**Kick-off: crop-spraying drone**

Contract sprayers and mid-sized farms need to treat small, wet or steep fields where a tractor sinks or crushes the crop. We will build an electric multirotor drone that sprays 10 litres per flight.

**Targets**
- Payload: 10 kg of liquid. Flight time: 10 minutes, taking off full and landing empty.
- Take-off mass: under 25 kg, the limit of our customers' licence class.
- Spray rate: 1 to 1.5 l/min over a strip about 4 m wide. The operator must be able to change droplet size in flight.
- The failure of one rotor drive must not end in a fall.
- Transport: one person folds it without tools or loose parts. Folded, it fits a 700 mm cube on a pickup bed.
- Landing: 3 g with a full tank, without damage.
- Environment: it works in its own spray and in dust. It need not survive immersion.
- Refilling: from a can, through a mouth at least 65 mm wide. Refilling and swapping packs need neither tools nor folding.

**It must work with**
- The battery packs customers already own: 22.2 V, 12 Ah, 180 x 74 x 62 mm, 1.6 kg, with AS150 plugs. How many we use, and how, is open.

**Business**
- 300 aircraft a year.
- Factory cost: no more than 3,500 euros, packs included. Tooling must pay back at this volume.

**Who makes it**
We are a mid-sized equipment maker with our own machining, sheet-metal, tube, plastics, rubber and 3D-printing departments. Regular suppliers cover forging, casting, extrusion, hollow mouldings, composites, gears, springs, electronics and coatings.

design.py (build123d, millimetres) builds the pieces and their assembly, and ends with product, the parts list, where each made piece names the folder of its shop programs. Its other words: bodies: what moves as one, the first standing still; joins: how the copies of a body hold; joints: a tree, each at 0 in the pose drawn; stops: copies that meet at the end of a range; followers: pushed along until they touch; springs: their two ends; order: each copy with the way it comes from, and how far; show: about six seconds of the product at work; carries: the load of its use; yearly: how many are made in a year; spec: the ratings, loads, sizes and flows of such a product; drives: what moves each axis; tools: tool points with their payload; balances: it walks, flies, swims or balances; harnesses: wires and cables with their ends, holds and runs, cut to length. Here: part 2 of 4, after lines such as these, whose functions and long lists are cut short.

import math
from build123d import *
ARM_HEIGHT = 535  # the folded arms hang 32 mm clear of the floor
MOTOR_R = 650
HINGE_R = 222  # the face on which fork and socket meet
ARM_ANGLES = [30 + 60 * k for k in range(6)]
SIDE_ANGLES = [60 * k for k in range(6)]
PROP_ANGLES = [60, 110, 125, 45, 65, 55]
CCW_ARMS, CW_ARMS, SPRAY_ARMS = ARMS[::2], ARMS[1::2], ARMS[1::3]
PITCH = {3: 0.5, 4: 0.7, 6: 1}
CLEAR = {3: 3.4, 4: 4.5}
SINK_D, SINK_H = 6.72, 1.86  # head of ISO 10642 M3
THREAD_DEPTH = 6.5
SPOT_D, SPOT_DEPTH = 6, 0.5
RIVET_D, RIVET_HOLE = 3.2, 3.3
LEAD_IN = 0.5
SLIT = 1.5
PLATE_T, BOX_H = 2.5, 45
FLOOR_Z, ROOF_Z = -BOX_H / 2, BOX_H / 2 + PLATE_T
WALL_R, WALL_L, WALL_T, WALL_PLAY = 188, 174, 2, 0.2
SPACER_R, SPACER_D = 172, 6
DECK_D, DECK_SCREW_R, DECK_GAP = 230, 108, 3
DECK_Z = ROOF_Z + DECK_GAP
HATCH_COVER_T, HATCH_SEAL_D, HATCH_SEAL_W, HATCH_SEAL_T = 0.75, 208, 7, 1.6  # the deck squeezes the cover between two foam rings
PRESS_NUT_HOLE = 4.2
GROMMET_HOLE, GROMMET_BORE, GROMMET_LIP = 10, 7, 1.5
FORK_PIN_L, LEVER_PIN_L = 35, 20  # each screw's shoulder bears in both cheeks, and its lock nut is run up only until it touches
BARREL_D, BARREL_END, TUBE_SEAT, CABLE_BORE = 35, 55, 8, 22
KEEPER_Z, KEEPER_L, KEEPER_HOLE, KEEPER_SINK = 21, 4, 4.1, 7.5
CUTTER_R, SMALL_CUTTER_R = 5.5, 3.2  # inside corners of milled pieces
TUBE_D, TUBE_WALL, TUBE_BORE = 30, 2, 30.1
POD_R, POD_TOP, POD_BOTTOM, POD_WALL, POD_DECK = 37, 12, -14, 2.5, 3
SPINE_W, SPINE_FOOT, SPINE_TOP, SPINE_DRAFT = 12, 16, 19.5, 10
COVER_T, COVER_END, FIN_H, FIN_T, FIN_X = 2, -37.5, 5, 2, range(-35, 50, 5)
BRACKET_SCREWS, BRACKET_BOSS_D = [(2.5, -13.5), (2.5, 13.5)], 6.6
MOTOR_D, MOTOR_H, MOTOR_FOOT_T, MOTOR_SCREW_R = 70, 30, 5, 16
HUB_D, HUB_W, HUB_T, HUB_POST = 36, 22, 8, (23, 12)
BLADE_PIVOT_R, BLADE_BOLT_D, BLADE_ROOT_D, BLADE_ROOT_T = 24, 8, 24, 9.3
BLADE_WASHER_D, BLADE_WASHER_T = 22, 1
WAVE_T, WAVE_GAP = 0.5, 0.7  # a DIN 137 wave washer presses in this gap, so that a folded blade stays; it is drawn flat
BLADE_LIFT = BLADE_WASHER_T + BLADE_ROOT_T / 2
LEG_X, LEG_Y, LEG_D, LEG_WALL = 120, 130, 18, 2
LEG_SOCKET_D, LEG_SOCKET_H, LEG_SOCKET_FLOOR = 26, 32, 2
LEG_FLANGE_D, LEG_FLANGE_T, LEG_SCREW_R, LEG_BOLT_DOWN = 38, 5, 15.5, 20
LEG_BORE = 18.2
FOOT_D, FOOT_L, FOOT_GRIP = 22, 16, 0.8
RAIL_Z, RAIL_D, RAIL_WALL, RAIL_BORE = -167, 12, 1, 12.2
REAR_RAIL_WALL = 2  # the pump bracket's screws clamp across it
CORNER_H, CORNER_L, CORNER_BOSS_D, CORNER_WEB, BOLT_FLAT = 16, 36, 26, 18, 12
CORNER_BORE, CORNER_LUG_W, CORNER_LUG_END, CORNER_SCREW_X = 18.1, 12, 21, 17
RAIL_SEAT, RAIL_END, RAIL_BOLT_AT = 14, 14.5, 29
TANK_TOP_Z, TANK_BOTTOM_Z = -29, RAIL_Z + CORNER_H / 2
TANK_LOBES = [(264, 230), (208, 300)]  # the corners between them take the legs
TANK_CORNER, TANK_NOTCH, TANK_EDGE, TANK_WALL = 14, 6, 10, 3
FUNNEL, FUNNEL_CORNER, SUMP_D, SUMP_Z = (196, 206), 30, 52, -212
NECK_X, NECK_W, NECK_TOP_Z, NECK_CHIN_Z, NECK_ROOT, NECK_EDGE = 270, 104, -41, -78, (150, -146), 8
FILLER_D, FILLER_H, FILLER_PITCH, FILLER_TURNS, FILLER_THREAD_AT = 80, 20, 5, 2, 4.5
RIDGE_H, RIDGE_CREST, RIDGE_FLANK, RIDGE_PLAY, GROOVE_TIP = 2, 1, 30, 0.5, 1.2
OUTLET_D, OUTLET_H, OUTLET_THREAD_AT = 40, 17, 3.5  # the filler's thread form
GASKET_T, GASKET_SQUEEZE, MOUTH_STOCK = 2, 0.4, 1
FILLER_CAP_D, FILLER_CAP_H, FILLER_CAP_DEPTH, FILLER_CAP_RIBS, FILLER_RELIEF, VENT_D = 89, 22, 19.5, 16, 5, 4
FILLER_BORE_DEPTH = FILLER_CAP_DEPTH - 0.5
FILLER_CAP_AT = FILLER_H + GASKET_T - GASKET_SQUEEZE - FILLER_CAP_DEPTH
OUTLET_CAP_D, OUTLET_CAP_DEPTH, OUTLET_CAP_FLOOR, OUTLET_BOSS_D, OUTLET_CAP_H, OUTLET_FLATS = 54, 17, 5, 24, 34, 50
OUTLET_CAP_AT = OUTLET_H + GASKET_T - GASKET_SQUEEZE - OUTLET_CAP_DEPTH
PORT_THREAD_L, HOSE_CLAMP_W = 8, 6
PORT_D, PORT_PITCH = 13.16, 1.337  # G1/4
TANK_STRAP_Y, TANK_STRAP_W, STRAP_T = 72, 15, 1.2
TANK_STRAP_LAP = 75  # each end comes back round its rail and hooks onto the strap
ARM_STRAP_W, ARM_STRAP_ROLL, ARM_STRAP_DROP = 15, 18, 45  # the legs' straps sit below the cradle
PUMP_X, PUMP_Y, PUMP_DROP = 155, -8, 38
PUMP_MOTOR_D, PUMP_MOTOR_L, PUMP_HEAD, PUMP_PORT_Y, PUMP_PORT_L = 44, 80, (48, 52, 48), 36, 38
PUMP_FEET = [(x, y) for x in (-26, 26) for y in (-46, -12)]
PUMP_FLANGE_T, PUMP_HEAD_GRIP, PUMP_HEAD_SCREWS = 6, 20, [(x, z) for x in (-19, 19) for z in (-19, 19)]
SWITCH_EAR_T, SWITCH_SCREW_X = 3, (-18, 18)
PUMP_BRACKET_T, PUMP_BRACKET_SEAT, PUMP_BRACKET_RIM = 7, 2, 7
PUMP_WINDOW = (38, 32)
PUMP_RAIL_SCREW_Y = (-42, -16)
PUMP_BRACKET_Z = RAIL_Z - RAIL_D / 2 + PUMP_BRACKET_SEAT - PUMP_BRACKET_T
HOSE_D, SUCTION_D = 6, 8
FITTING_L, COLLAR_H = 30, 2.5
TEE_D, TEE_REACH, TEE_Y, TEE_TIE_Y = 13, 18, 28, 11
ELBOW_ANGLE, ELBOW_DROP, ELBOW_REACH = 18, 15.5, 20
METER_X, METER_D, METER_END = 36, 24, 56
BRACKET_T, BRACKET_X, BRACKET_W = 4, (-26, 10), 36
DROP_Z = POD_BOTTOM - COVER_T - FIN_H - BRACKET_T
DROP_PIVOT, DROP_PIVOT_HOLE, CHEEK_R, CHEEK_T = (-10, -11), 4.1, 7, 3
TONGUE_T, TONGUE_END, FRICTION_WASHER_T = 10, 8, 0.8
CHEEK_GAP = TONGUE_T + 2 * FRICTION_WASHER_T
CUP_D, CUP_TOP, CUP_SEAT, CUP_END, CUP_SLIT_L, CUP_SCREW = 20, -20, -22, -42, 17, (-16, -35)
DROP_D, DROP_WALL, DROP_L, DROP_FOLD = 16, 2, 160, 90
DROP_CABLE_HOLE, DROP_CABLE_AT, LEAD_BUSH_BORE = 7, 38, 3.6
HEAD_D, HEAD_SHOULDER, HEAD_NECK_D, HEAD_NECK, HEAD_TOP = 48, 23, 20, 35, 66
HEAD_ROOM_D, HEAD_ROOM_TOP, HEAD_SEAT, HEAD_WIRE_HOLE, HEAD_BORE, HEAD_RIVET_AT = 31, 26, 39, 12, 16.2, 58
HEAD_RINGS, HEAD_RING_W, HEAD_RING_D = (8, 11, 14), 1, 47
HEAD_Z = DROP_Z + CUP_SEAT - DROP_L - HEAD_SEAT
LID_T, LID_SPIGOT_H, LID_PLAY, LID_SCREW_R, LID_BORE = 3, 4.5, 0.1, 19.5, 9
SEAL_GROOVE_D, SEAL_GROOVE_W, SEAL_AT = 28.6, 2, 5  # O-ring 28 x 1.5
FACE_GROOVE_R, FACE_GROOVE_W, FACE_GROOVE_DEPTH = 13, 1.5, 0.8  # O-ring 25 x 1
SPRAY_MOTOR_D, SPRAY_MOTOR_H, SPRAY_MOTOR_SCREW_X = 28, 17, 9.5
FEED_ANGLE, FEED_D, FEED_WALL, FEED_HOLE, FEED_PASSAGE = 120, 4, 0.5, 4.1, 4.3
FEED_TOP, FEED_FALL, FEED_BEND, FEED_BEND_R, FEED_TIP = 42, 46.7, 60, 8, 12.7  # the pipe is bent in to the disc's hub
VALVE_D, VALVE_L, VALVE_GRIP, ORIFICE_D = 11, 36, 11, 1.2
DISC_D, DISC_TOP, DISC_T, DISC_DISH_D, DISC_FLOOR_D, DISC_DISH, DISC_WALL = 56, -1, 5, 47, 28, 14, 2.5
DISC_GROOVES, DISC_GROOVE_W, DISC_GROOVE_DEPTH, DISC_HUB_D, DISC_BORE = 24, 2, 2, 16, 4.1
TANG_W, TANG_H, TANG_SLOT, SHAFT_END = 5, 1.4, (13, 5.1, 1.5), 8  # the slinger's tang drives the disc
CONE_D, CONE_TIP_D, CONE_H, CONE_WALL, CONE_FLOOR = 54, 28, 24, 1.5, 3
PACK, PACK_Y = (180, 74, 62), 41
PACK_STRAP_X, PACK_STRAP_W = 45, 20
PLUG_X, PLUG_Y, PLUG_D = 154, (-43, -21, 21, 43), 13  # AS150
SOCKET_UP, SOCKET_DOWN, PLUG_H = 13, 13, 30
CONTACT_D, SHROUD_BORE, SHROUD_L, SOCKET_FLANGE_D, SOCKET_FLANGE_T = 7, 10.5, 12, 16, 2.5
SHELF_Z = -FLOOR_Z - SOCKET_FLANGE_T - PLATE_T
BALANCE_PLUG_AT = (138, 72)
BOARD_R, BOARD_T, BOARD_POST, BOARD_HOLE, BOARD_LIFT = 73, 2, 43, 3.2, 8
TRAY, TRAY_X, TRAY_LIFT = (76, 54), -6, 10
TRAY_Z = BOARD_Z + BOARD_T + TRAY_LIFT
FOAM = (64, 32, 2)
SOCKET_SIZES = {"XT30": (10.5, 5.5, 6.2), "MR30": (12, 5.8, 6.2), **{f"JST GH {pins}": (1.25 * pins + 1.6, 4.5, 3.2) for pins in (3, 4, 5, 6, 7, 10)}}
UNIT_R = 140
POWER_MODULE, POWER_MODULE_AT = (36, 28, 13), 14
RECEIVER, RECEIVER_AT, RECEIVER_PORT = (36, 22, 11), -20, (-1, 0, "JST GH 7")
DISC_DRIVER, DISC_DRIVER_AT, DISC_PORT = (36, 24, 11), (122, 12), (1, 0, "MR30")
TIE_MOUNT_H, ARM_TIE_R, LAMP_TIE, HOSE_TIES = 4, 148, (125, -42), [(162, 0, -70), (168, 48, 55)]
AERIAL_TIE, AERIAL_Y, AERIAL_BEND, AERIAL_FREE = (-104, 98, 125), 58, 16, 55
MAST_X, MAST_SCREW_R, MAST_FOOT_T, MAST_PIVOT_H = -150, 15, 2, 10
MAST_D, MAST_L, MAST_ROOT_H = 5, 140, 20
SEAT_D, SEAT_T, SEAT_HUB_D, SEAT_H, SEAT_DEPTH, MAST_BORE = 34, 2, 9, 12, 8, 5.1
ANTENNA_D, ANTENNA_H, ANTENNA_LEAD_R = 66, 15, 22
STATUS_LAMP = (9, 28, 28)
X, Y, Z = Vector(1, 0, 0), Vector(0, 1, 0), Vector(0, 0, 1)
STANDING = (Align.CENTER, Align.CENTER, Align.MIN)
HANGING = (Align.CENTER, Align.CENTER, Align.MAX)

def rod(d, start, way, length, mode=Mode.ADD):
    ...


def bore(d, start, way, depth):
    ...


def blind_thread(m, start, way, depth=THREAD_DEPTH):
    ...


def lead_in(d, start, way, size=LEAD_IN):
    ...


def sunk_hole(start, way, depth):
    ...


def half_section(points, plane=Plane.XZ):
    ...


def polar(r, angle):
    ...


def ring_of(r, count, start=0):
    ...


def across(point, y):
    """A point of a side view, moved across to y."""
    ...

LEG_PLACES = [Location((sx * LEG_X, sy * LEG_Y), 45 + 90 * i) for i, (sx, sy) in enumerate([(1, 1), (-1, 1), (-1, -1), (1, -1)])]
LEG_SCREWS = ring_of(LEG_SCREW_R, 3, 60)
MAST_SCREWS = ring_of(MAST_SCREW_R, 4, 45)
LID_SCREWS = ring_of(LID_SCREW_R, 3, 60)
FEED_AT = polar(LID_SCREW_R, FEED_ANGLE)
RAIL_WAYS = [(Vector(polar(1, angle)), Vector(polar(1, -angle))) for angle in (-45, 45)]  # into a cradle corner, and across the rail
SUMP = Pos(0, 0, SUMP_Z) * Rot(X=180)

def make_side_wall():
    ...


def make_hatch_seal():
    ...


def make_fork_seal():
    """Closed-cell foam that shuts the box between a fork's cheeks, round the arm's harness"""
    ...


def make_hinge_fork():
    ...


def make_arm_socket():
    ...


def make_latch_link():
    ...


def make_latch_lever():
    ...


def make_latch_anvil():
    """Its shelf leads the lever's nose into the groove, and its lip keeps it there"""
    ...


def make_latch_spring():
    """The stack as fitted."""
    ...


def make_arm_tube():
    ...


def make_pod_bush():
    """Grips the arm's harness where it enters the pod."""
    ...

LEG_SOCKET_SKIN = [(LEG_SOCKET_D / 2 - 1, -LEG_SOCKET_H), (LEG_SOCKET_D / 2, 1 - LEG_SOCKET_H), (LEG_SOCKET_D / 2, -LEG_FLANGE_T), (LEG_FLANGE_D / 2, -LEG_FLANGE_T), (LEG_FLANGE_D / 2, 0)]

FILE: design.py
LEG_SOCKET_BORE = [(LEG_BORE / 2 + LEAD_IN, -LEG_SOCKET_H), (LEG_BORE / 2, LEAD_IN - LEG_SOCKET_H), (LEG_BORE / 2, -LEG_SOCKET_FLOOR), (7, -LEG_SOCKET_FLOOR), (7, 0)]


def make_leg_socket():
    with BuildPart() as socket:
        revolve(half_section(LEG_SOCKET_SKIN + LEG_SOCKET_BORE[::-1]), Axis.Z)
        for at in LEG_SCREWS:
            bore(3, at, -Z, LEG_FLANGE_T)
        bore(SPOT_D, (BOLT_FLAT, 0, -LEG_BOLT_DOWN), X, LEG_D)
        bore(CLEAR[3], (0, 0, -LEG_BOLT_DOWN), X, LEG_D)
        bore(3, (0, 0, -LEG_BOLT_DOWN), -X, LEG_D)
    return socket.part


def make_foot():
    with BuildPart() as foot:
        Sphere(FOOT_D / 2)
        Cylinder(FOOT_D / 2, FOOT_L, align=STANDING)
        Sphere(LEG_D / 2 - LEG_WALL, mode=Mode.SUBTRACT)
        bore(LEG_D - FOOT_GRIP, (0, 0, 0), Z, FOOT_L)
        lead_in(LEG_D - FOOT_GRIP, (0, 0, FOOT_L), -Z)
    return foot.part


def make_cradle_corner():
    """Clamps the leg, which isn't drilled where it bends most; its lug looks outward, along x."""
    half = CORNER_H / 2
    web = CORNER_WEB * math.sqrt(2) - half
    with BuildPart() as corner:
        with BuildSketch() as plan:
            Polygon((-CORNER_L, half), (-CORNER_L, -half), (-web, -half), (-half, -web), (-half, -CORNER_L), (half, -CORNER_L), (half, 0), (0, half), rotation=-45, align=None)
            Circle(CORNER_BOSS_D / 2)
            Rectangle(CORNER_LUG_END, CORNER_LUG_W, align=(Align.MIN, Align.CENTER))
            fillet([v for v in plan.vertices() if v.X < CORNER_BORE / 2 and Vector(v).length < CORNER_L], CUTTER_R)
            fillet([v for v in plan.vertices() if CORNER_BORE / 2 < v.X < CORNER_BOSS_D / 2], SMALL_CUTTER_R)
        extrude(amount=half, both=True)
        Hole(CORNER_BORE / 2)
        lead_in(CORNER_BORE, (0, 0, -half), Z)
        for way, side in RAIL_WAYS:
            bore(RAIL_BORE, way * -CORNER_L, way, CORNER_L - RAIL_SEAT)
            lead_in(RAIL_BORE, way * -CORNER_L, way)
            bore(CLEAR[3], way * -RAIL_BOLT_AT + side * half, -side, CORNER_H)
        bore(CLEAR[3], (CORNER_SCREW_X, 0, 0), Y, CORNER_LUG_W)
        bore(3, (CORNER_SCREW_X, 0, 0), -Y, CORNER_LUG_W)
        Box(CORNER_LUG_END, SLIT, CORNER_H, align=(Align.MIN, Align.CENTER, Align.CENTER), mode=Mode.SUBTRACT)
    return corner.part


def rail(span, wall=RAIL_WALL, screws=()):
    with BuildPart() as tube:
        rod(RAIL_D, (0, RAIL_END - span, 0), Y, 2 * (span - RAIL_END))
        bore(RAIL_D - 2 * wall, (0, -span, 0), Y, 2 * span)
        for side in (-1, 1):
            bore(CLEAR[3], (-RAIL_D, side * (span - RAIL_BOLT_AT), 0), X, 2 * RAIL_D)
        for y in screws:
            bore(CLEAR[3], (0, PUMP_Y + y, -RAIL_D), Z, 2 * RAIL_D)
    return tube.part


def make_side_rail():
    return rail(LEG_X)


def make_front_rail():
    return rail(LEG_Y)


def make_rear_rail():
    return rail(LEG_Y, REAR_RAIL_WALL, PUMP_RAIL_SCREW_Y)


def make_pump_bracket():
    """Lies on the pump's feet, over the pump's own origin."""
    seat = LEG_X - PUMP_X
    (_, near), (far_x, far) = PUMP_FEET[0], PUMP_FEET[-1]
    with BuildPart() as bracket:
        with BuildSketch():
            with Locations(((seat + far_x) / 2, (near + far) / 2)):
                RectangleRounded(far_x - seat + 2 * PUMP_BRACKET_RIM, far - near + 2 * PUMP_BRACKET_RIM, 2)
            with Locations((0, (near + far) / 2)):
                RectangleRounded(*PUMP_WINDOW, CUTTER_R, mode=Mode.SUBTRACT)
        extrude(amount=PUMP_BRACKET_T)
        bore(RAIL_D, (seat, 0, RAIL_Z - PUMP_BRACKET_Z), -Y, PUMP_MOTOR_L)
        for at in PUMP_FEET + [(seat, y) for y in PUMP_RAIL_SCREW_Y]:
            bore(3, at, Z, PUMP_BRACKET_T)
    return bracket.part


# ======== Tank
def tank_body(inset=0.0, stub=0.0):
    """The tank's outside, or with an inset the room in it; stub lengthens both mouths."""
    bottom, rear = TANK_BOTTOM_Z + inset, TANK_LOBES[0][0] / 2
    tip, (root_x, root_z) = NECK_X + NECK_W / 2, NECK_ROOT
    slope = math.degrees(math.atan2(NECK_CHIN_Z - root_z, tip - root_x))
    with BuildPart() as neck:
        with BuildSketch(Plane.XY.offset(root_z + inset)), Locations((NECK_X / 2, 0)):
            SlotCenterToCenter(NECK_X, NECK_W - 2 * inset)
        extrude(amount=NECK_TOP_Z - root_z - 2 * inset)
        split(bisect_by=Plane((root_x, 0, root_z), z_dir=Z.rotate(Axis.Y, -slope)).offset(inset))
        fillet(neck.edges().filter_by(Axis.Y), 3 * TANK_EDGE - inset)
        fillet([e for e in neck.edges() if e.bounding_box().size.X > 1], NECK_EDGE - inset)
    with BuildPart() as body:
        with BuildSketch(Plane.XY.offset(bottom)) as plan:
            for length, width in TANK_LOBES:
                RectangleRounded(length - 2 * inset, width - 2 * inset, TANK_CORNER - inset)
            fillet(plan.vertices().sort_by_distance((0, 0, 0))[:4], TANK_NOTCH + inset)
        extrude(amount=TANK_TOP_Z - inset - bottom)
        fillet(body.edges().filter_by(Plane.XY), TANK_EDGE - inset)
        with BuildSketch(Plane.XY.offset(bottom)):
            RectangleRounded(FUNNEL[0] - inset / 2, FUNNEL[1] - inset / 2, FUNNEL_CORNER)
        with BuildSketch(Plane.XY.offset(SUMP_Z + inset)):
            RectangleRounded(SUMP_D - inset / 2, SUMP_D - inset / 2, SUMP_D / 2 - 4)
        loft(ruled=True)
        add(neck.part)
        fillet([e for e in body.edges() if abs(e.center().X - rear + inset) < 0.01 and abs(e.center().Y) < NECK_W and root_z - 1 < e.center().Z < NECK_TOP_Z + 1 and e.length < NECK_W], 1.5 + inset)
        rod(FILLER_D - 2 * inset, (NECK_X, 0, NECK_TOP_Z - inset), Z, FILLER_H + inset + stub)
        rod(OUTLET_D - 2 * inset, (0, 0, SUMP_Z + inset), -Z, OUTLET_H + inset + stub)
        if inset:  # the wall rounds off where it turns into the mouths
            roots = [(NECK_X, 0, NECK_TOP_Z - inset), (0, 0, SUMP_Z + inset)]
            fillet([e for e in body.edges().filter_by(GeomType.CIRCLE) if e.is_closed and any(e.arc_center == Vector(root) for root in roots)], inset)
    return body.part


def coarse_thread(crest_r, crest, start, turns):
    """A right-handed 60 degree ridge that begins on +x at the height `start`."""
    depth = RIDGE_H + 0.5
    foot = crest / 2 + depth * math.tan(math.radians(RIDGE_FLANK))
    with BuildPart() as turn:
        with BuildLine() as path:
            Helix(FILLER_PITCH, FILLER_PITCH, crest_r)
        sweep(half_section([(crest_r - depth, -foot), (crest_r, -crest / 2), (crest_r, crest / 2), (crest_r - depth, foot)]), path.line, is_frenet=True)
    return [Pos(0, 0, start + n * FILLER_PITCH) * turn.part for n in range(turns)]


def tank_skin():
    """As moulded, with both threads and with stock for facing the mouths."""
    with BuildPart() as skin:
        add(tank_body(stub=MOUTH_STOCK))
        for turn in coarse_thread(FILLER_D / 2 + RIDGE_H, RIDGE_CREST, NECK_TOP_Z + FILLER_THREAD_AT, FILLER_TURNS):
            add(Pos(NECK_X, 0) * turn)
        for turn in coarse_thread(OUTLET_D / 2 + RIDGE_H, RIDGE_CREST, OUTLET_THREAD_AT, FILLER_TURNS):
            add(SUMP * turn)
    return skin.part


def make_tank():
    with BuildPart() as tank:
        add(tank_skin())
        add(tank_body(TANK_WALL, 1), mode=Mode.SUBTRACT)
        bore(FILLER_CAP_D, (NECK_X, 0, NECK_TOP_Z + FILLER_H), Z, 2 * MOUTH_STOCK)
        bore(OUTLET_CAP_D, (0, 0, SUMP_Z - OUTLET_H), -Z, 2 * MOUTH_STOCK)
    return tank.part


FILLER_CAP_BORE_R, OUTLET_CAP_BORE_R = FILLER_D / 2 + RIDGE_PLAY, OUTLET_D / 2 + RIDGE_PLAY
FLANK_PLAY = (GROOVE_TIP - RIDGE_CREST) / 2 + RIDGE_PLAY * math.tan(math.radians(RIDGE_FLANK))
GROOVE_SHIFT = FLANK_PLAY - 0.05 - FILLER_PITCH  # the gasket lifts a cap until the flanks bear
FILLER_GROOVE_AT = FILLER_THREAD_AT - FILLER_CAP_AT + GROOVE_SHIFT
OUTLET_GROOVE_AT = OUTLET_THREAD_AT - OUTLET_CAP_AT + GROOVE_SHIFT


def cap_thread(r, depth, start):
    """A cap's bore from z = 0 up, with the relief at its floor and the thread's groove."""
    bore(2 * r, (0, 0, 0), Z, depth)
    bore(2 * (r + RIDGE_H) + 0.2, (0, 0, depth), -Z, FILLER_RELIEF)
    for turn in coarse_thread(r + RIDGE_H, GROOVE_TIP, start, math.ceil((depth - FILLER_RELIEF + RIDGE_H - start) / FILLER_PITCH)):
        add(turn.split(Plane.XY.offset(depth - 1), Keep.BOTTOM), mode=Mode.SUBTRACT)


def filler_cap_room():
    """As moulded, with stock for boring."""
    with BuildPart() as room:
        Cone(FILLER_CAP_BORE_R - 0.2, FILLER_CAP_BORE_R - 0.5, FILLER_CAP_DEPTH, align=STANDING)
        Cylinder(VENT_D / 2, FILLER_CAP_H, align=STANDING)  # takes the vent valve
    return room.part


def filler_cap_moulding():
    r = FILLER_CAP_D / 2
    with BuildPart() as cap:
        Cone(r + 0.4, r, FILLER_CAP_H, align=STANDING)
        fillet(cap.edges().group_by(Axis.Z)[-1], 2)
        with PolarLocations(r, FILLER_CAP_RIBS, 180 / FILLER_CAP_RIBS):
            Cone(1.4, 1, FILLER_CAP_H - 3, align=STANDING)
        add(filler_cap_room(), mode=Mode.SUBTRACT)
    return cap.part


def make_filler_cap():
    with BuildPart() as cap:
        add(filler_cap_moulding())
        cap_thread(FILLER_CAP_BORE_R, FILLER_BORE_DEPTH, FILLER_GROOVE_AT)
    return cap.part


def make_washer(hole, outside, t):
    with BuildPart() as washer:
        Cylinder(outside / 2, t, align=STANDING)
        Hole(hole / 2)
    return washer.part


def make_filler_gasket():
    """Wider than the cap's thread, behind which it stays when the cap is off"""
    return make_washer(FILLER_D - 10, FILLER_D + 5, GASKET_T)


def make_outlet_gasket():
    return make_washer(OUTLET_D - 10, OUTLET_D + 4, GASKET_T)


OUTLET_CAP_SKIN = [(OUTLET_BOSS_D / 2, OUTLET_CAP_H), (OUTLET_BOSS_D / 2, OUTLET_CAP_DEPTH + OUTLET_CAP_FLOOR), (OUTLET_CAP_D / 2 - 1, OUTLET_CAP_DEPTH + OUTLET_CAP_FLOOR),
                   (OUTLET_CAP_D / 2, OUTLET_CAP_DEPTH + OUTLET_CAP_FLOOR - 1), (OUTLET_CAP_D / 2, 0)]


def make_outlet_cap():
    with BuildPart() as cap:
        revolve(half_section(OUTLET_CAP_SKIN + [(PORT_D / 2, 0), (PORT_D / 2, OUTLET_CAP_H)]), Axis.Z)
        cap_thread(OUTLET_CAP_BORE_R, OUTLET_CAP_DEPTH, OUTLET_GROOVE_AT)
        Box(2 * OUTLET_CAP_D, OUTLET_FLATS, OUTLET_CAP_H, align=STANDING, mode=Mode.INTERSECT)
    return cap.part


def make_strainer():
    with BuildPart() as strainer:
        revolve(half_section([(4, -PORT_THREAD_L), (PORT_D / 2, -PORT_THREAD_L), (PORT_D / 2, 0), (9, 0), (9, 30), (0, 30), (0, 29), (8, 29), (8, 2), (4, 2)]), Axis.Z)
        with Locations((0, 0, 15)), PolarLocations(8.5, 16):
            Box(3, 1.2, 24, mode=Mode.SUBTRACT)
    return strainer.part


def make_vent_valve():
    """Lets air in as the tank empties, and no liquid out; z from the top of the filler cap"""
    r, under = VENT_D / 2 + 0.15, FILLER_CAP_DEPTH - FILLER_CAP_H
    with BuildPart() as valve:
        revolve(half_section([(1, 0.6), (3, 0.6), (3, 0), (r, 0), (r, under), (2.7, under), (0.7, under - 6), (0.2, under - 6), (1, under)]), Axis.Z)
    return valve.part


def make_tank_strap():
    """Runs over the tank from an eye round the front rail to an eye round the rear one; z from the rails."""
    length, top, knee = TANK_LOBES[0][0], TANK_TOP_Z - RAIL_Z, TANK_BOTTOM_Z + TANK_EDGE - RAIL_Z - 2
    eye, lapped, lap_end = LEG_X + RAIL_D / 2, length / 2 + 2 * STRAP_T, knee + TANK_STRAP_LAP
    with BuildPart() as strap:
        with BuildSketch(Plane.XZ):
            RectangleRounded(length + 2 * STRAP_T, 2 * (top + STRAP_T), TANK_EDGE + STRAP_T)
            RectangleRounded(length, 2 * top, TANK_EDGE, mode=Mode.SUBTRACT)
            with Locations((0, knee)):
                Rectangle(2 * length, 2 * length, align=(Align.CENTER, Align.MAX), mode=Mode.SUBTRACT)
            tail = Polygon((eye - 0.5, 0), (eye + STRAP_T - 0.1, 0), (lapped, knee), (lapped, lap_end), (length / 2, lap_end), (length / 2, knee), align=None)
            mirror(tail, Plane.YZ)
            with GridLocations(2 * LEG_X, 0, 2, 1):
                Circle(RAIL_D / 2 + STRAP_T)
                Circle(RAIL_D / 2, mode=Mode.SUBTRACT)
        extrude(amount=TANK_STRAP_W / 2, both=True)
    return strap.part


def make_arm_strap(d):
    """Ties a folded arm to the tube that its sewn eye is slipped over; drawn rolled up, as in flight"""
    with BuildPart() as strap:
        with BuildSketch():
            Circle(d / 2 + STRAP_T)
            with Locations(((d + STRAP_T + ARM_STRAP_ROLL) / 2, 0)):
                Circle(ARM_STRAP_ROLL / 2)
            Circle(d / 2, mode=Mode.SUBTRACT)
        extrude(amount=ARM_STRAP_W)
    return strap.part


# ======== Pump and fittings, bought
def make_pump_motor():
    r = PUMP_MOTOR_D / 2
    (_, near), (x, far) = PUMP_FEET[0], PUMP_FEET[-1]
    with BuildPart() as case:
        revolve(half_section([(0, 0), (r, 0), (r, 8 - PUMP_MOTOR_L), (r - 6, -PUMP_MOTOR_L), (0, -PUMP_MOTOR_L)], Plane.XY), Axis.Y)
        with BuildSketch(Plane.XZ):
            RectangleRounded(PUMP_HEAD[0], PUMP_HEAD[2], 7)
            with Locations(PUMP_HEAD_SCREWS):
                Circle(1.5, mode=Mode.SUBTRACT)
        extrude(amount=PUMP_FLANGE_T)
        with Locations((0, (near + far) / 2, PUMP_DROP - 5)):
            Box(2 * x + 10, far - near + 12, 4, align=HANGING)
            with GridLocations(0, far - near, 1, 2):
                Box(30, 10, 20, align=HANGING)
        for at in PUMP_FEET:
            rod(9, (*at, PUMP_DROP), -Z, 5)
            bore(CLEAR[3], (*at, PUMP_DROP), -Z, 9)
        bore(29, (0, -8, 0), -Y, PUMP_MOTOR_L - 20)
        bore(5.05, (0, 0, 0), -Y, PUMP_MOTOR_L - 4)
    return case.part


def make_pump_rotor():
    with BuildPart() as rotor:
        rod(5, (0, 4, 0), -Y, PUMP_MOTOR_L - 1)
        rod(9, (0, -8.1, 0), -Y, PUMP_MOTOR_L - 20.2)
        rod(28, (0, -14, 0), -Y, 40)
        rod(16, (0, 2, 1.5), Y, 7)  # the eccentric that works the diaphragm
    return rotor.part


def make_pump_head():
    width, length, height = PUMP_HEAD
    with BuildPart() as head:
        with BuildSketch(Plane.XZ):
            RectangleRounded(width, height, 7)
            with Locations(PUMP_HEAD_SCREWS):
                Circle(CLEAR[3] / 2, mode=Mode.SUBTRACT)
        extrude(amount=-length)
        with BuildSketch(Plane.XZ.offset(-PUMP_HEAD_GRIP)), GridLocations(width - 6, height - 6, 2, 2):  # flutes for its tie screws
            Circle(7)
        extrude(amount=-length, mode=Mode.SUBTRACT)
        rod(22, (-width / 2 - 4, PUMP_PORT_Y, 0), X, width + 8)
        rod(PORT_D, (0, PUMP_PORT_Y, 0), X, PUMP_PORT_L)
        rod(SUCTION_D - 1, (0, PUMP_PORT_Y, 0), -X, PUMP_PORT_L)
        bore(5, (-PUMP_PORT_L, PUMP_PORT_Y, 0), X, 2 * PUMP_PORT_L)
        bore(24, (0, 0, 0), Y, 12)
        bore(28, (0, 14, 0), Y, PUMP_PORT_Y - 10)  # the pumping chamber, behind the diaphragm
        for x in SWITCH_SCREW_X:
            bore(3, (x, length, 0), -Y, THREAD_DEPTH)
    return head.part


def make_pump_switch():
    with BuildPart() as switch:
        with BuildSketch(Plane.XZ):
            RectangleRounded(28, 32, 4)
        extrude(amount=-17)
        with BuildSketch(Plane.XZ):
            SlotCenterToCenter(2 * SWITCH_SCREW_X[1], 8)
            with Locations([(x, 0) for x in SWITCH_SCREW_X]):
                Circle(CLEAR[3] / 2, mode=Mode.SUBTRACT)
        extrude(amount=-SWITCH_EAR_T)
    return switch.part


def release_collar(hose, start, way):
    rod(hose + 2.5, start, way, 1)
    rod(hose + 6, Vector(start) + way, way, COLLAR_H - 1)
    bore(hose, start, way, COLLAR_H)


def make_pump_fitting():
    with BuildPart() as fitting:
        revolve(half_section([(PORT_D / 2, 0), (10.5, 0), (10.5, 15), (7, 22), (7, FITTING_L), (2, FITTING_L), (2, 10), (PORT_D / 2, 10)]), Axis.Z)
        release_collar(HOSE_D, Z * FITTING_L, Z)
    return fitting.part


def make_hose_clamp(spigot):
    """Drawn as one with the end of the hose that it squeezes onto the spigot"""
    r = spigot / 2 + 1.4
    with BuildPart() as clamp:
        with BuildSketch():
            Circle(r)
            with Locations((0, r)):
                RectangleRounded(3, 3, 0.6)
            Circle(spigot / 2, mode=Mode.SUBTRACT)
        extrude(amount=-HOSE_CLAMP_W)
    return clamp.part


def make_hose_tee():
    with BuildPart() as tee:
        rod(TEE_D, (0, -TEE_REACH, 0), Y, 2 * TEE_REACH)
        rod(TEE_D - 0.5, (0, 0, 0), X, TEE_REACH)
        bore(4.5, (0, -TEE_REACH, 0), Y, 2 * TEE_REACH)
        bore(4, (0, 0, 0), X, TEE_REACH)
        for way in (X, Y, -Y):
            release_collar(HOSE_D, way * TEE_REACH, way)
    return tee.part


def make_tee_tie():
    length = RAIL_D + TEE_D
    with BuildPart() as tie:
        with BuildSketch(Plane.XZ):
            SlotOverall(length + 2, TEE_D + 2)
            with Locations((0, -TEE_D / 2 - 2)):
                Rectangle(5, 4)
            SlotOverall(length, TEE_D, mode=Mode.SUBTRACT)
        extrude(amount=1.8, both=True)
    return tie.part


def make_outlet_elbow():
    """Hangs from its seat at z = 0, with its mouth toward +x."""
    knee = (0, 0, -ELBOW_DROP)
    with BuildPart() as elbow:
        with BuildSketch():
            RegularPolygon(8, 6, major_radius=False)
        extrude(amount=-5.5)
        rod(PORT_D, (0, 0, 0), Z, PORT_THREAD_L)
        rod(15, (0, 0, 0), -Z, ELBOW_DROP + 8)
        rod(14.5, knee, X, ELBOW_REACH)
        bore(6, (0, 0, PORT_THREAD_L), -Z, PORT_THREAD_L + ELBOW_DROP + 3)
        bore(5.6, knee, X, ELBOW_REACH)
        bore(SUCTION_D, (5, 0, -ELBOW_DROP), X, ELBOW_REACH)
        release_collar(SUCTION_D, (ELBOW_REACH, 0, -ELBOW_DROP), X)
    return elbow.part


def make_flow_meter():
    with BuildPart() as meter:
        with Locations((METER_X, 0, 0)):
            Cylinder(METER_D / 2, 20)
        chamfer(meter.edges().filter_by(GeomType.CIRCLE), 1.5)
        rod(SUCTION_D, (5, 0, 0), X, METER_X)
        rod(SUCTION_D - 1, (METER_X, 0, 0), X, METER_END - METER_X)
        bore(5, (0, 0, 0), X, METER_END)
        with Locations((METER_X, 0, 0)):
            Cylinder(METER_D / 2 - 3, 10, mode=Mode.SUBTRACT)
    return meter.part


# ======== Drop tube and spray head
def make_drop_bracket():
    with BuildPart() as bracket:
        with BuildSketch(), Locations((sum(BRACKET_X) / 2, 0)):
            RectangleRounded(BRACKET_X[1] - BRACKET_X[0], BRACKET_W, 4)
        extrude(amount=BRACKET_T)
        with BuildSketch(Plane.XZ.offset(CHEEK_GAP / 2), Plane.XZ.offset(-CHEEK_GAP / 2 - CHEEK_T)), Locations(DROP_PIVOT):
            Circle(CHEEK_R)
            Rectangle(2 * CHEEK_R, -DROP_PIVOT[1], align=(Align.CENTER, Align.MIN))
            Circle(DROP_PIVOT_HOLE / 2, mode=Mode.SUBTRACT)
        extrude(amount=CHEEK_T)
        for at in BRACKET_SCREWS:
            bore(CLEAR[3], at, Z, BRACKET_T)
    return bracket.part

def make_drop_knuckle():
    """Its top meets the bracket when it hangs, its back when it is stowed."""
    back = sum(DROP_PIVOT)
    with BuildPart() as knuckle:
        with BuildSketch(Plane.XY.offset(CUP_END)) as plan:
            Circle(CUP_D / 2)
            Rectangle(-back, TONGUE_T, align=(Align.MAX, Align.CENTER))
            fillet([v for v in plan.vertices() if back + 1 < v.X < 0], CUTTER_R)
        extrude(amount=CUP_TOP - CUP_END)
        with BuildSketch(Plane.XZ) as side, Locations((back, 0)):
            Rectangle(TONGUE_END - back, -CUP_TOP, align=(Align.MIN, Align.MAX))
            fillet(side.vertices().sort_by_distance((back, 0))[0], 0.5 - DROP_PIVOT[1])
        extrude(amount=TONGUE_T / 2, both=True)
        bore(DROP_D, (0, 0, CUP_END), Z, CUP_SEAT - CUP_END)
        lead_in(DROP_D, (0, 0, CUP_END), Z)
        bore(DROP_PIVOT_HOLE, across(DROP_PIVOT, -TONGUE_T), Y, 2 * TONGUE_T)
        bore(CLEAR[3], across(CUP_SCREW, 0), Y, TONGUE_T)
        bore(3, across(CUP_SCREW, 0), -Y, TONGUE_T)
        with Locations((0, 0, CUP_END)):
            Box(-back, SLIT, CUP_SLIT_L, align=(Align.MAX, Align.CENTER, Align.MIN), mode=Mode.SUBTRACT)
            Box(CUP_D, SLIT, CUP_SLIT_L, align=(Align.MIN, Align.CENTER, Align.MIN), mode=Mode.SUBTRACT)
    return knuckle.part


def make_drop_tube():
    with BuildPart() as tube:
        Cylinder(DROP_D / 2, DROP_L, align=HANGING)
        Hole(DROP_D / 2 - DROP_WALL)
        bore(DROP_CABLE_HOLE, (0, 0, -DROP_CABLE_AT), -Y, DROP_D)
        bore(RIVET_HOLE, (0, 0, HEAD_RIVET_AT - HEAD_SEAT - DROP_L), Y, DROP_D)
    return tube.part


HEAD_SKIN = [(HEAD_NECK_D / 2 - LEAD_IN, HEAD_TOP), (HEAD_NECK_D / 2, HEAD_TOP - LEAD_IN), (HEAD_NECK_D / 2, HEAD_NECK), (HEAD_D / 2, HEAD_SHOULDER), (HEAD_D / 2, LID_T)]
HEAD_ROOM = [(HEAD_ROOM_D / 2 + LEAD_IN, LID_T), (HEAD_ROOM_D / 2, LID_T + 1), (HEAD_ROOM_D / 2, HEAD_ROOM_TOP), (HEAD_WIRE_HOLE / 2, HEAD_ROOM_TOP)]
HEAD_SOCKET = [(HEAD_BORE / 2 + LEAD_IN, HEAD_TOP), (HEAD_BORE / 2, HEAD_TOP - LEAD_IN), (HEAD_BORE / 2, HEAD_SEAT), (HEAD_WIRE_HOLE / 2, HEAD_SEAT)]


def make_spray_housing():
    with BuildPart() as housing:
        revolve(half_section(HEAD_SKIN + HEAD_ROOM + HEAD_SOCKET[::-1]), Axis.Z)
        for x, y in LID_SCREWS:
            blind_thread(3, (x, y, LID_T), Z)
        with BuildSketch(*[Plane.XY.offset(z) for z in HEAD_RINGS]):
            Circle(HEAD_D)
            Circle(HEAD_RING_D / 2, mode=Mode.SUBTRACT)
        extrude(amount=HEAD_RING_W / 2, both=True, mode=Mode.SUBTRACT)
        bore(FEED_PASSAGE, FEED_AT, Z, HEAD_NECK)
        bore(RIVET_HOLE, (0, 0, HEAD_RIVET_AT), Y, HEAD_NECK_D)
    return housing.part


LID_SPIGOT_R, LID_TOP = (HEAD_ROOM_D - LID_PLAY) / 2, LID_T + LID_SPIGOT_H
LID_SKIN = [(LID_SPIGOT_R - LEAD_IN, LID_TOP), (LID_SPIGOT_R, LID_TOP - LEAD_IN), (LID_SPIGOT_R, LID_T), (HEAD_D / 2, LID_T), (HEAD_D / 2, 0)]


def make_spray_lid():
    with BuildPart() as lid:
        revolve(half_section(LID_SKIN + [(LID_BORE / 2, 0), (LID_BORE / 2, LID_TOP)]), Axis.Z)
        with BuildSketch(Plane.XY.offset(SEAL_AT)):
            Circle(HEAD_D / 2)
            Circle(SEAL_GROOVE_D / 2, mode=Mode.SUBTRACT)
        extrude(amount=SEAL_GROOVE_W / 2, both=True, mode=Mode.SUBTRACT)
        with BuildSketch(Plane.XY.offset(LID_TOP)):
            Circle(FACE_GROOVE_R + FACE_GROOVE_W / 2)
            Circle(FACE_GROOVE_R - FACE_GROOVE_W / 2, mode=Mode.SUBTRACT)
        extrude(amount=-FACE_GROOVE_DEPTH, mode=Mode.SUBTRACT)
        for at in LID_SCREWS + ring_of(SPRAY_MOTOR_SCREW_X, 2):
            sunk_hole(at, Z, LID_TOP)
        bore(FEED_HOLE, FEED_AT, Z, LID_T)
    return lid.part


def feed_mouth():
    out, down = polar(FEED_TIP, 90 - FEED_BEND)
    return out, 0, -FEED_FALL - down


def make_feed_pipe():
    with BuildPart() as pipe:
        with BuildLine():
            FilletPolyline((0, 0, 0), (0, 0, -FEED_FALL), feed_mouth(), radius=FEED_BEND_R)
        with BuildSketch():
            Circle(FEED_D / 2)
            Circle(FEED_D / 2 - FEED_WALL, mode=Mode.SUBTRACT)
        sweep()
    return pipe.part


def make_drip_valve():
    """z from the end of the feed pipe, which it grips. Its poppet isn't drawn"""
    top = VALVE_L - VALVE_GRIP
    with BuildPart() as valve:
        revolve(half_section([(FEED_D / 2, -VALVE_GRIP), (VALVE_D / 2 - 1, -VALVE_GRIP), (VALVE_D / 2 - 1, 0), (VALVE_D / 2, 1), (VALVE_D / 2, top),
                              (2, top), (2, 1.5), (ORIFICE_D / 2, 1.5), (ORIFICE_D / 2, 0), (FEED_D / 2, 0)]), Axis.Z)
        release_collar(HOSE_D, Z * top, Z)
    return valve.part


DISC_HUB_END = -DISC_T - CONE_H + CONE_FLOOR
DISC_SKIN = [(DISC_HUB_D / 2 - LEAD_IN, DISC_HUB_END), (DISC_HUB_D / 2, DISC_HUB_END + LEAD_IN), (DISC_HUB_D / 2, -DISC_DISH - DISC_WALL),
             (DISC_FLOOR_D / 2 + 1, -DISC_DISH - DISC_WALL), (DISC_DISH_D / 2 + 0.5, -DISC_T), (DISC_D / 2, -DISC_T), (DISC_D / 2, 0)]
DISC_CUP = [(DISC_DISH_D / 2, 0), (DISC_DISH_D / 2, -DISC_GROOVE_DEPTH), (DISC_FLOOR_D / 2, -DISC_DISH)]


def make_spray_disc():
    """A cup: the liquid lands at its hub, climbs its wall as an even film, and leaves by the grooves of its rim."""
    with BuildPart() as disc:
        revolve(half_section(DISC_SKIN + DISC_CUP + [(DISC_BORE / 2, -DISC_DISH), (DISC_BORE / 2, DISC_HUB_END)]), Axis.Z)
        with BuildSketch(), PolarLocations(DISC_D / 2, DISC_GROOVES):
            Rectangle(DISC_D - DISC_DISH_D + 2, DISC_GROOVE_W)
        extrude(amount=-DISC_GROOVE_DEPTH, mode=Mode.SUBTRACT)
        with BuildSketch(Plane.XY.offset(-DISC_DISH)):
            SlotOverall(*TANG_SLOT[:2])
        extrude(amount=-TANG_SLOT[2], mode=Mode.SUBTRACT)
    return disc.part


CONE_SKIN = [(CONE_TIP_D / 2 - 4, -CONE_H), (CONE_TIP_D / 2, 2 - CONE_H), (CONE_D / 2, -4), (CONE_D / 2, -0.1)]
CONE_BORE = [(CONE_D / 2 - CONE_WALL, -0.1), (CONE_D / 2 - CONE_WALL, -3.5), (CONE_TIP_D / 2 - CONE_WALL, CONE_FLOOR - CONE_H), (DISC_BORE / 2, CONE_FLOOR - CONE_H), (DISC_BORE / 2, -CONE_H)]


def make_spray_cone():
    with BuildPart() as cone:
        revolve(half_section(CONE_SKIN + CONE_BORE), Axis.Z)
    return cone.part


def make_spray_motor():
    with BuildPart() as case:
        Cylinder(SPRAY_MOTOR_D / 2, SPRAY_MOTOR_H, align=STANDING)
        chamfer(case.edges().group_by(Axis.Z)[-1], 1)
        bore(13, (0, 0, 4), Z, 9)
        bore(4.05, (0, 0, 0), Z, SPRAY_MOTOR_H - 1)
        for at in ring_of(SPRAY_MOTOR_SCREW_X, 2):
            bore(3, at, Z, 6)
    return case.part


def make_spray_rotor():
    """Magnet, shaft and slinger; z from the motor's face. A key in the shaft's end holds it while the nut is turned."""
    seat, tip = DISC_TOP - DISC_DISH - LID_TOP, DISC_TOP - DISC_T - CONE_H - SHAFT_END - LID_TOP
    with BuildPart() as rotor:
        rod(12, (0, 0, 4.1), Z, 8.8)
        rod(4, (0, 0, tip), Z, SPRAY_MOTOR_H - 1.5 - tip)
        rod(LID_BORE - 1, (0, 0, seat), Z, -seat - 0.5)
        with BuildSketch(Plane.XY.offset(seat)):
            Circle((LID_BORE - 1) / 2)
            Rectangle(LID_BORE, TANG_W, mode=Mode.INTERSECT)
        extrude(amount=-TANG_H)
        hex_socket(2, tip + 2.5, 2.5)
    return rotor.part


def make_lead_bush():
    """Grips the spray motor's lead and shuts its hole in the drop tube"""
    r, hole = LEAD_BUSH_BORE / 2, DROP_CABLE_HOLE / 2 + 0.2
    with BuildPart() as bush:
        revolve(half_section([(r, 1), (hole + 1, 1), (hole + 1, 0), (hole, 0), (hole, -DROP_WALL), (hole - 0.4, -DROP_WALL - 0.5), (r, -DROP_WALL - 0.5)]), Axis.Z)
    return bush.part


def make_o_ring(inside, cord):
    with BuildPart() as seal:
        Torus((inside + cord) / 2, cord / 2)
    return seal.part


# ======== Packs, electronics and mast
def make_battery():
    with BuildPart() as pack:
        Box(*PACK, align=STANDING)
        fillet(pack.edges(), 5)
        with BuildSketch(Plane.YZ.offset(PACK[0] / 2), Plane.YZ.offset(-PACK[0] / 2)), Locations((0, PACK[2] / 2 - 4)):
            RectangleRounded(PACK[1] - 18, PACK[2] - 24, 14)  # the shrink sleeve's open ends
        extrude(amount=0.8, both=True, mode=Mode.SUBTRACT)
    return pack.part


def make_battery_strap():
    height = PACK[2] + PLATE_T
    with BuildPart() as strap:
        with BuildSketch(Plane.YZ) as loop:
            with Locations((0, -STRAP_T)):
                Rectangle(PACK[1] + 2 * STRAP_T, height + 2 * STRAP_T, align=(Align.CENTER, Align.MIN))
            Rectangle(PACK[1], height, align=(Align.CENTER, Align.MIN), mode=Mode.SUBTRACT)
            fillet(loop.vertices().group_by(Axis.Y)[-2], 5)
            fillet(loop.vertices().group_by(Axis.Y)[-1], 5 + STRAP_T)
        extrude(amount=PACK_STRAP_W / 2, both=True)
        with BuildSketch(Plane.XY.offset(height + STRAP_T)):
            SlotOverall(PACK[1] - 14, PACK_STRAP_W - 0.5, rotation=90)  # the lapped end
        extrude(amount=STRAP_T)
    return strap.part


def contact(pin, root, way):
    """Half section of an AS150 mating end, from its outside to the axis: a pin sunk in its shroud, or a sleeved tube that enters the shroud."""
    r, shroud, c, tip = PLUG_D / 2, SHROUD_BORE / 2, CONTACT_D / 2, SHROUD_L - 2
    points = ([(r, SHROUD_L), (shroud, SHROUD_L), (shroud, 0), (c, 0), (c, tip - 1), (c - 0.5, tip), (0, tip)] if pin else
              [(r, 0), (shroud - 0.1, 0), (shroud - 0.1, SHROUD_L - 0.5), (c, SHROUD_L - 0.5), (c, 1), (0, 1)])
    return [(x, root + way * z) for x, z in points]


def make_battery_socket(pin):
    r, flange, seat = PLUG_D / 2, SOCKET_FLANGE_D / 2, -PLATE_T - SOCKET_FLANGE_T
    with BuildPart() as socket:
        revolve(half_section([(0, -SOCKET_DOWN), (r - 1.5, -SOCKET_DOWN), (r, seat - PLATE_T), (r, seat), (flange, seat), (flange, -PLATE_T), (r, -PLATE_T),
                              *contact(pin, SOCKET_UP - SHROUD_L, 1)]), Axis.Z)
    return socket.part


def make_battery_plug(pin):
    r = PLUG_D / 2
    with BuildPart() as plug:
        revolve(half_section([*contact(pin, 0, -1)[::-1], (r, PLUG_H - 9), (r - 1.5, PLUG_H - 7), (r - 2, PLUG_H), (0, PLUG_H)]), Axis.Z)
        with Locations([(0, 0, z) for z in range(6, 19, 3)]):
            Torus(r + 0.2, 0.7, mode=Mode.SUBTRACT)
    return plug.part


def make_balance_plug():
    with BuildPart() as plug:
        Box(20, 22, 6, align=STANDING)
        with Locations((10, 0, 3)), GridLocations(0, 2.5, 1, 7):
            Box(8, 1.4, 2, mode=Mode.SUBTRACT)
    return plug.part


def port(size, face, along):
    """The middle of a socket's mouth on a case, looking out; face 1 and -1 are its ends in x, 2 and -2 its sides in y."""
    out, row = (X, Y) if abs(face) == 1 else (Y, X)
    out = out * math.copysign(1, face)
    return Plane(out * (size[abs(face) - 1] / 2) + row * along + Z * (size[2] / 2), x_dir=row, z_dir=out)


def make_case(size, ports=()):
    """A cased board with its sockets."""
    with BuildPart() as case:
        with BuildSketch():
            RectangleRounded(size[0], size[1], 2.5)
        extrude(amount=size[2])
        chamfer(case.edges().group_by(Axis.Z)[-1], 0.8)
        for face, along, plug in ports:
            with Locations(port(size, face, along)):
                Box(*SOCKET_SIZES[plug], align=HANGING, mode=Mode.SUBTRACT)
    return case.part


def make_damping_pad():
    with BuildPart() as pad:
        with BuildSketch():
            RectangleRounded(FOAM[0], FOAM[1], 3)
        extrude(amount=FOAM[2])
    return pad.part


def make_status_lamp():
    with BuildPart() as lamp:
        with BuildSketch(Plane.YZ):
            RectangleRounded(STATUS_LAMP[1], STATUS_LAMP[2], 2)
        extrude(amount=STATUS_LAMP[0])
        chamfer(lamp.edges().group_by(Axis.X)[-1], 0.8)
        bore(7, (STATUS_LAMP[0], 0, 0), -X, 2)
    return lamp.part


def make_status_lens():
    with BuildPart() as lens:
        rod(7, (-2, 0, 0), X, 3)
        fillet(lens.edges().group_by(Axis.X)[-1], 0.9)
    return lens.part


def make_mast_foot():
    with BuildPart() as foot:
        with BuildSketch():
            for angle in (45, -45):
                SlotCenterToCenter(2 * MAST_SCREW_R, 7, rotation=angle)
            Rectangle(14, 14)
            with Locations(MAST_SCREWS):
                Circle(CLEAR[3] / 2, mode=Mode.SUBTRACT)
        extrude(amount=MAST_FOOT_T)
        with BuildSketch():
            RectangleRounded(13, 12, 2)
        extrude(amount=MAST_PIVOT_H + 4)
        with Locations((0, 4, MAST_PIVOT_H - 4)):  # the slot's back and floor are the stops
            Box(6.1, 20, 20, align=(Align.CENTER, Align.MAX, Align.MIN), mode=Mode.SUBTRACT)
        rod(3, (-6, 0, MAST_PIVOT_H), X, 12)
    return foot.part


def make_mast_socket():
    with BuildPart() as socket:
        with BuildSketch(Plane.YZ), Locations((0, MAST_PIVOT_H)):
            Circle(4)
            Rectangle(8, 8, align=(Align.CENTER, Align.MIN))
            Circle(1.53, mode=Mode.SUBTRACT)
        extrude(amount=3, both=True)
        revolve(half_section([(0, MAST_PIVOT_H + 8), (6.5, MAST_PIVOT_H + 8), (6.5, MAST_ROOT_H + 7), (4, MAST_ROOT_H + 14), (MAST_BORE / 2, MAST_ROOT_H + 14),
                              (MAST_BORE / 2, MAST_ROOT_H), (0, MAST_ROOT_H)]), Axis.Z)
    return socket.part


def make_mast_rod():
    with BuildPart() as mast:
        Cylinder(MAST_D / 2, MAST_L, align=STANDING)
    return mast.part


SEAT_SKIN = [(SEAT_HUB_D / 2 - LEAD_IN, 0), (SEAT_HUB_D / 2, LEAD_IN), (SEAT_HUB_D / 2, SEAT_H - SEAT_T), (SEAT_D / 2, SEAT_H - SEAT_T), (SEAT_D / 2, SEAT_H)]


def make_antenna_seat():
    with BuildPart() as seat:
        revolve(half_section(SEAT_SKIN + [(0, SEAT_H), (0, 0)]), Axis.Z)
        bore(MAST_BORE, (0, 0, 0), Z, SEAT_DEPTH)
    return seat.part


def make_antenna():
    r = ANTENNA_D / 2
    with BuildPart() as puck:
        revolve(half_section([(0, 0), (r - 6, 0), (r, 4), (r, 8), (r - 11, ANTENNA_H - 3), (r - 13, ANTENNA_H), (0, ANTENNA_H)]), Axis.Z)
        fillet(puck.edges().filter_by(GeomType.CIRCLE), 2)
    return puck.part


# ======== Standard parts
def hex_socket(across_flats, top, depth):
    with BuildSketch(Plane.XY.offset(top)) as recess:
        RegularPolygon(across_flats / 2, 6, major_radius=False)
    extrude(recess.sketch, -depth, mode=Mode.SUBTRACT)


def shank(m, length):
    return [(0, -length), (0.38 * m, -length), (m / 2, 0.12 * m - length)]


def make_cap_screw(m, length):
    r = {3: 2.75, 4: 3.5}[m]
    with BuildPart() as screw:
        revolve(half_section(shank(m, length) + [(m / 2, 0), (r, 0), (r, 0.9 * m), (r - 0.1 * m, m), (0, m)]), Axis.Z)
        hex_socket(m / 2 + 1, m, 0.55 * m)
    return screw.part


def make_button_screw(m, length):
    with BuildPart() as screw:
        revolve(half_section(shank(m, length) + [(m / 2, 0), (0.95 * m, 0), (0.95 * m, 0.1 * m), (0.75 * m, 0.36 * m), (0.42 * m, 0.55 * m), (0, 0.55 * m)]), Axis.Z)
        hex_socket(m / 2 + 0.5, 0.55 * m, 0.33 * m)
    return screw.part


def make_sunk_screw(length):
    with BuildPart() as screw:
        revolve(half_section(shank(3, length) + [(1.5, -SINK_H), (SINK_D / 2, 0), (0, 0)]), Axis.Z)
        hex_socket(2, 0, 1.3)
    return screw.part


def make_shoulder_screw(d, length, thread, head_d, head_h):
    """The shoulder seats at z = 0; its clearance comes off the shoulder."""
    r, m, top = d / 2 - 0.02, max(size for size in PITCH if size < d), length + head_h
    with BuildPart() as screw:
        revolve(half_section(shank(m, thread) + [(m / 2, 0), (r, 0), (r, length), (head_d / 2, length), (head_d / 2, top - 0.3), (head_d / 2 - 0.3, top), (0, top)]), Axis.Z)
        hex_socket(d / 2, top, 0.6 * head_h)
    return screw.part


def make_lock_nut(m):
    flats = {3: 5.5, 4: 7}[m]
    with BuildPart() as nut:
        with BuildSketch():
            RegularPolygon(flats / 2, 6, major_radius=False)
        extrude(amount=0.8 * m)
        with Locations((0, 0, 0.8 * m)):
            Cone(0.47 * flats, 0.4 * flats, 0.2 * m + 1, align=STANDING)
        Hole(m / 2)
    return nut.part


def make_press_nut():
    """Its knurled shank, which broaches its way in, is drawn at the hole's size"""
    with BuildPart() as nut:
        revolve(half_section([(1.5, -1.5), (PRESS_NUT_HOLE / 2, -1.5), (PRESS_NUT_HOLE / 2, 0), (2.8, 0), (2.8, 1.5), (1.5, 1.5)]), Axis.Z)
    return nut.part


def make_rivet(grip, sealed=False):
    """A blind rivet as set."""
    r = RIVET_D / 2
    with BuildPart() as rivet:
        revolve(half_section([(1, 1.3), (2.2, 1.05), (3.35, 0.45), (3.35, 0), (r, 0), (r, -grip - 0.1), (2.3, -grip - 0.6), (2.3, -grip - 1.6), (1.7, -grip - 3), (1, -grip - 3)]), Axis.Z)
        if sealed:
            rod(2, (0, 0, -grip - 3), Z, 1)
    return rivet.part


def make_standoff():
    with BuildPart() as post:
        with BuildSketch():
            RegularPolygon(2.75, 6, major_radius=False)
        extrude(amount=TRAY_LIFT)
        rod(3, (0, 0, 0), -Z, 6)
        bore(3, (0, 0, TRAY_LIFT), -Z, 7)
    return post.part


def make_tie_mount():
    with BuildPart() as mount:
        with BuildSketch():
            RectangleRounded(13, 13, 1.5)
        extrude(amount=1.2)
        Box(7, 7, TIE_MOUNT_H, align=STANDING)
        with Locations((0, 0, 2)):
            Box(3.2, 8, 1.6, mode=Mode.SUBTRACT)
    return mount.part


def make_grommet(panel, hole_d=GROMMET_HOLE, d=GROMMET_BORE, lip=GROMMET_LIP):
    """The panel lies from z = 0 up."""
    r, hole, rim = d / 2, hole_d / 2, hole_d / 2 + lip
    with BuildPart() as grommet:
        revolve(half_section([(r, -1), (r + 0.5, -1.5), (rim - 0.5, -1.5), (rim, 0), (hole, 0), (hole, panel), (rim, panel), (rim - 0.5, panel + 1.5),
                              (r + 0.5, panel + 1.5), (r, panel + 1)]), Axis.Z)
    return grommet.part


# ======== Where the pieces stand
def aim(point, way):
    """The place of a screw or washer whose own +z looks that way."""
    return Plane(point, z_dir=way).location


def spot(place, *point):
    return [round(v, 3) for v in (place * Pos(*point)).position]


def heading(place, *way):
    return [round(v, 6) for v in ((place * Pos(*way)).position - place.position).normalized()]


CENTRE = Pos(0, 0, ARM_HEIGHT)
SIDE = [CENTRE * Rot(Z=angle) for angle in SIDE_ANGLES]
UNIT = [side * Pos(UNIT_R, 0, FLOOR_Z) for side in SIDE]
WALL = [side * Plane.YZ.offset(WALL_R - WALL_T / 2).location for side in SIDE]
ARM = [CENTRE * Rot(Z=angle) for angle in ARM_ANGLES]
HINGE = [arm * Pos(HINGE_R, 0, 0) for arm in ARM]
POD = [arm * Pos(MOTOR_R, 0, 0) for arm in ARM]
COVER = [pod * Pos(0, 0, POD_BOTTOM) for pod in POD]
MOTOR = [pod * Pos(0, 0, POD_TOP) for pod in POD]
ROTOR = [motor * Rot(Z=prop - arm) for motor, prop, arm in zip(MOTOR, PROP_ANGLES, ARM_ANGLES)]
HUB = [rotor * Pos(0, 0, MOTOR_H) for rotor in ROTOR]
BLADES = [[hub * Rot(Z=turn) * Pos(BLADE_PIVOT_R, 0, HUB_T + BLADE_LIFT) for turn in (0, 180)] for hub in HUB]
DROP = [pod * Pos(0, 0, DROP_Z) for pod in POD]
HEAD = [pod * Pos(0, 0, HEAD_Z) for pod in POD]
FEED = [head * Pos(*FEED_AT, FEED_TOP) * Rot(Z=FEED_ANGLE + 180) for head in HEAD]
FEED_MOUTH = [feed * Pos(0, 0, VALVE_L - VALVE_GRIP + COLLAR_H) for feed in FEED]
LEAD_BUSH = [drop * aim((0, -DROP_D / 2, CUP_SEAT - DROP_CABLE_AT), -Y) for drop in DROP]
LEG = [CENTRE * place for place in LEG_PLACES]
CORNER = [leg * Pos(0, 0, RAIL_Z) for leg in LEG]
RAIL_BOLTS = [(way * -RAIL_BOLT_AT, side) for way, side in RAIL_WAYS]
PUMP = CENTRE * Pos(PUMP_X, PUMP_Y, PUMP_BRACKET_Z - PUMP_DROP)
PUMP_OUTLET = PUMP * aim((PUMP_PORT_L - 10, PUMP_PORT_Y, 0), X)
TEE = CENTRE * Pos(LEG_X + (RAIL_D + TEE_D) / 2, TEE_Y, RAIL_Z)
OUTLET_CAP = CENTRE * SUMP * Pos(0, 0, OUTLET_CAP_AT)
OUTLET = CENTRE * Pos(0, 0, SUMP_Z - OUTLET_CAP_AT - OUTLET_CAP_H) * Rot(Z=ELBOW_ANGLE)
METER = OUTLET * Pos(0, 0, -ELBOW_DROP)
SUCTION_MOUTHS = [METER * aim((METER_END, 0, 0), X), PUMP * aim((-PUMP_PORT_L, PUMP_PORT_Y, 0), -X)]
FILLER_SEAL = CENTRE * Pos(NECK_X, 0, NECK_TOP_Z + FILLER_H - GASKET_SQUEEZE)
HATCH = CENTRE * Pos(0, 0, DECK_Z - STRAP_T - HATCH_COVER_T)
PACKS = [CENTRE * Pos(0, y, DECK_Z + PLATE_T) for y in (-PACK_Y, PACK_Y)]
SOCKETS = [CENTRE * Pos(PLUG_X, y, ROOF_Z) for y in PLUG_Y]
BALANCE_PLUGS = [CENTRE * Pos(BALANCE_PLUG_AT[0], side * BALANCE_PLUG_AT[1], ROOF_Z) for side in (-1, 1)]
FLIGHT = CENTRE * Pos(TRAY_X, 0, TRAY_Z + PLATE_T + FOAM[2])
POWER = UNIT[3] * Pos(0, POWER_MODULE_AT)
RADIO = UNIT[3] * Pos(0, RECEIVER_AT)
DISC_DRIVERS = [SIDE[s] * Pos(DISC_DRIVER_AT[0], way * DISC_DRIVER_AT[1], FLOOR_Z) * Rot(Z=90 * way) for s, way in ((2, -1), (4, 1))]
LAMP = CENTRE * Pos(WALL_R + WALL_T / 2, 0, 0)
TIE_MOUNTS = [*[arm * Pos(ARM_TIE_R, 0, FLOOR_Z) for arm in ARM], CENTRE * Pos(*LAMP_TIE, FLOOR_Z),
              *[ARM[k] * Pos(x, y, -ROOF_Z) * Rot(180, 0, turn) for k, (x, y, turn) in zip(SPRAY_ARMS, HOSE_TIES)],
              *[CENTRE * Pos(AERIAL_TIE[0], side * AERIAL_TIE[1], FLOOR_Z) * Rot(Z=side * AERIAL_TIE[2]) for side in (1, -1)]]
MAST = CENTRE * Pos(MAST_X, 0, ROOF_Z)
SEAT = MAST * Pos(0, 0, MAST_ROOT_H + MAST_L - SEAT_DEPTH)

if __name__ == "__main__":
    sunk = {length: make_sunk_screw(length) for length in (6, 8, 10, 12)}
    cap = {size: make_cap_screw(*size) for size in [(3, 10), (3, 12), (3, 16), (3, 22), (3, 25), (4, 25)]}
    button = {size: make_button_screw(*size) for size in [(3, 8), (3, 16), (4, 8)]}
    nut = {m: make_lock_nut(m) for m in (3, 4)}
    side_wall, press_nut, standoff = make_side_wall(), make_press_nut(), make_standoff()
    plate_spacer, board_spacer, deck_spacer = make_washer(3, SPACER_D, BOX_H), make_washer(3, SPACER_D, BOARD_LIFT), make_washer(3.2, SPACER_D, DECK_GAP)
    plate_grommet, cover_grommet, pod_bush = make_grommet(PLATE_T), make_grommet(COVER_T), make_pod_bush()
    fork, arm_socket, link, lever, arm_tube = make_hinge_fork(), make_arm_socket(), make_latch_link(), make_latch_lever(), make_arm_tube()
    pivot_screw, link_screw, lever_screw = make_shoulder_screw(5, FORK_PIN_L, 8, 8, 4), make_shoulder_screw(4, FORK_PIN_L, 7, 7, 3), make_shoulder_screw(4, LEVER_PIN_L, 7, 7, 3)
    thrust_washer, blade_washer = make_washer(5.3, 10, 1), make_washer(BLADE_BOLT_D + 0.2, BLADE_WASHER_D, BLADE_WASHER_T)
    anvil, latch_spring, keeper, wave_washer = make_latch_anvil(), make_latch_spring(), make_shoulder_screw(4, KEEPER_L, 5, 7, 2.5), make_washer(8.4, 16, WAVE_T)
    fork_seal, hatch_seal, shelf_spacer = make_fork_seal(), make_hatch_seal(), make_washer(3, SPACER_D, SHELF_Z - FLOOR_Z)
    socket_rivet, pod_rivet = make_rivet((BARREL_D - TUBE_D) / 2 + TUBE_WALL), make_rivet(SPINE_TOP - TUBE_D / 2 + TUBE_WALL)
    head_rivet = make_rivet((HEAD_NECK_D - DROP_D) / 2 + DROP_WALL, sealed=True)
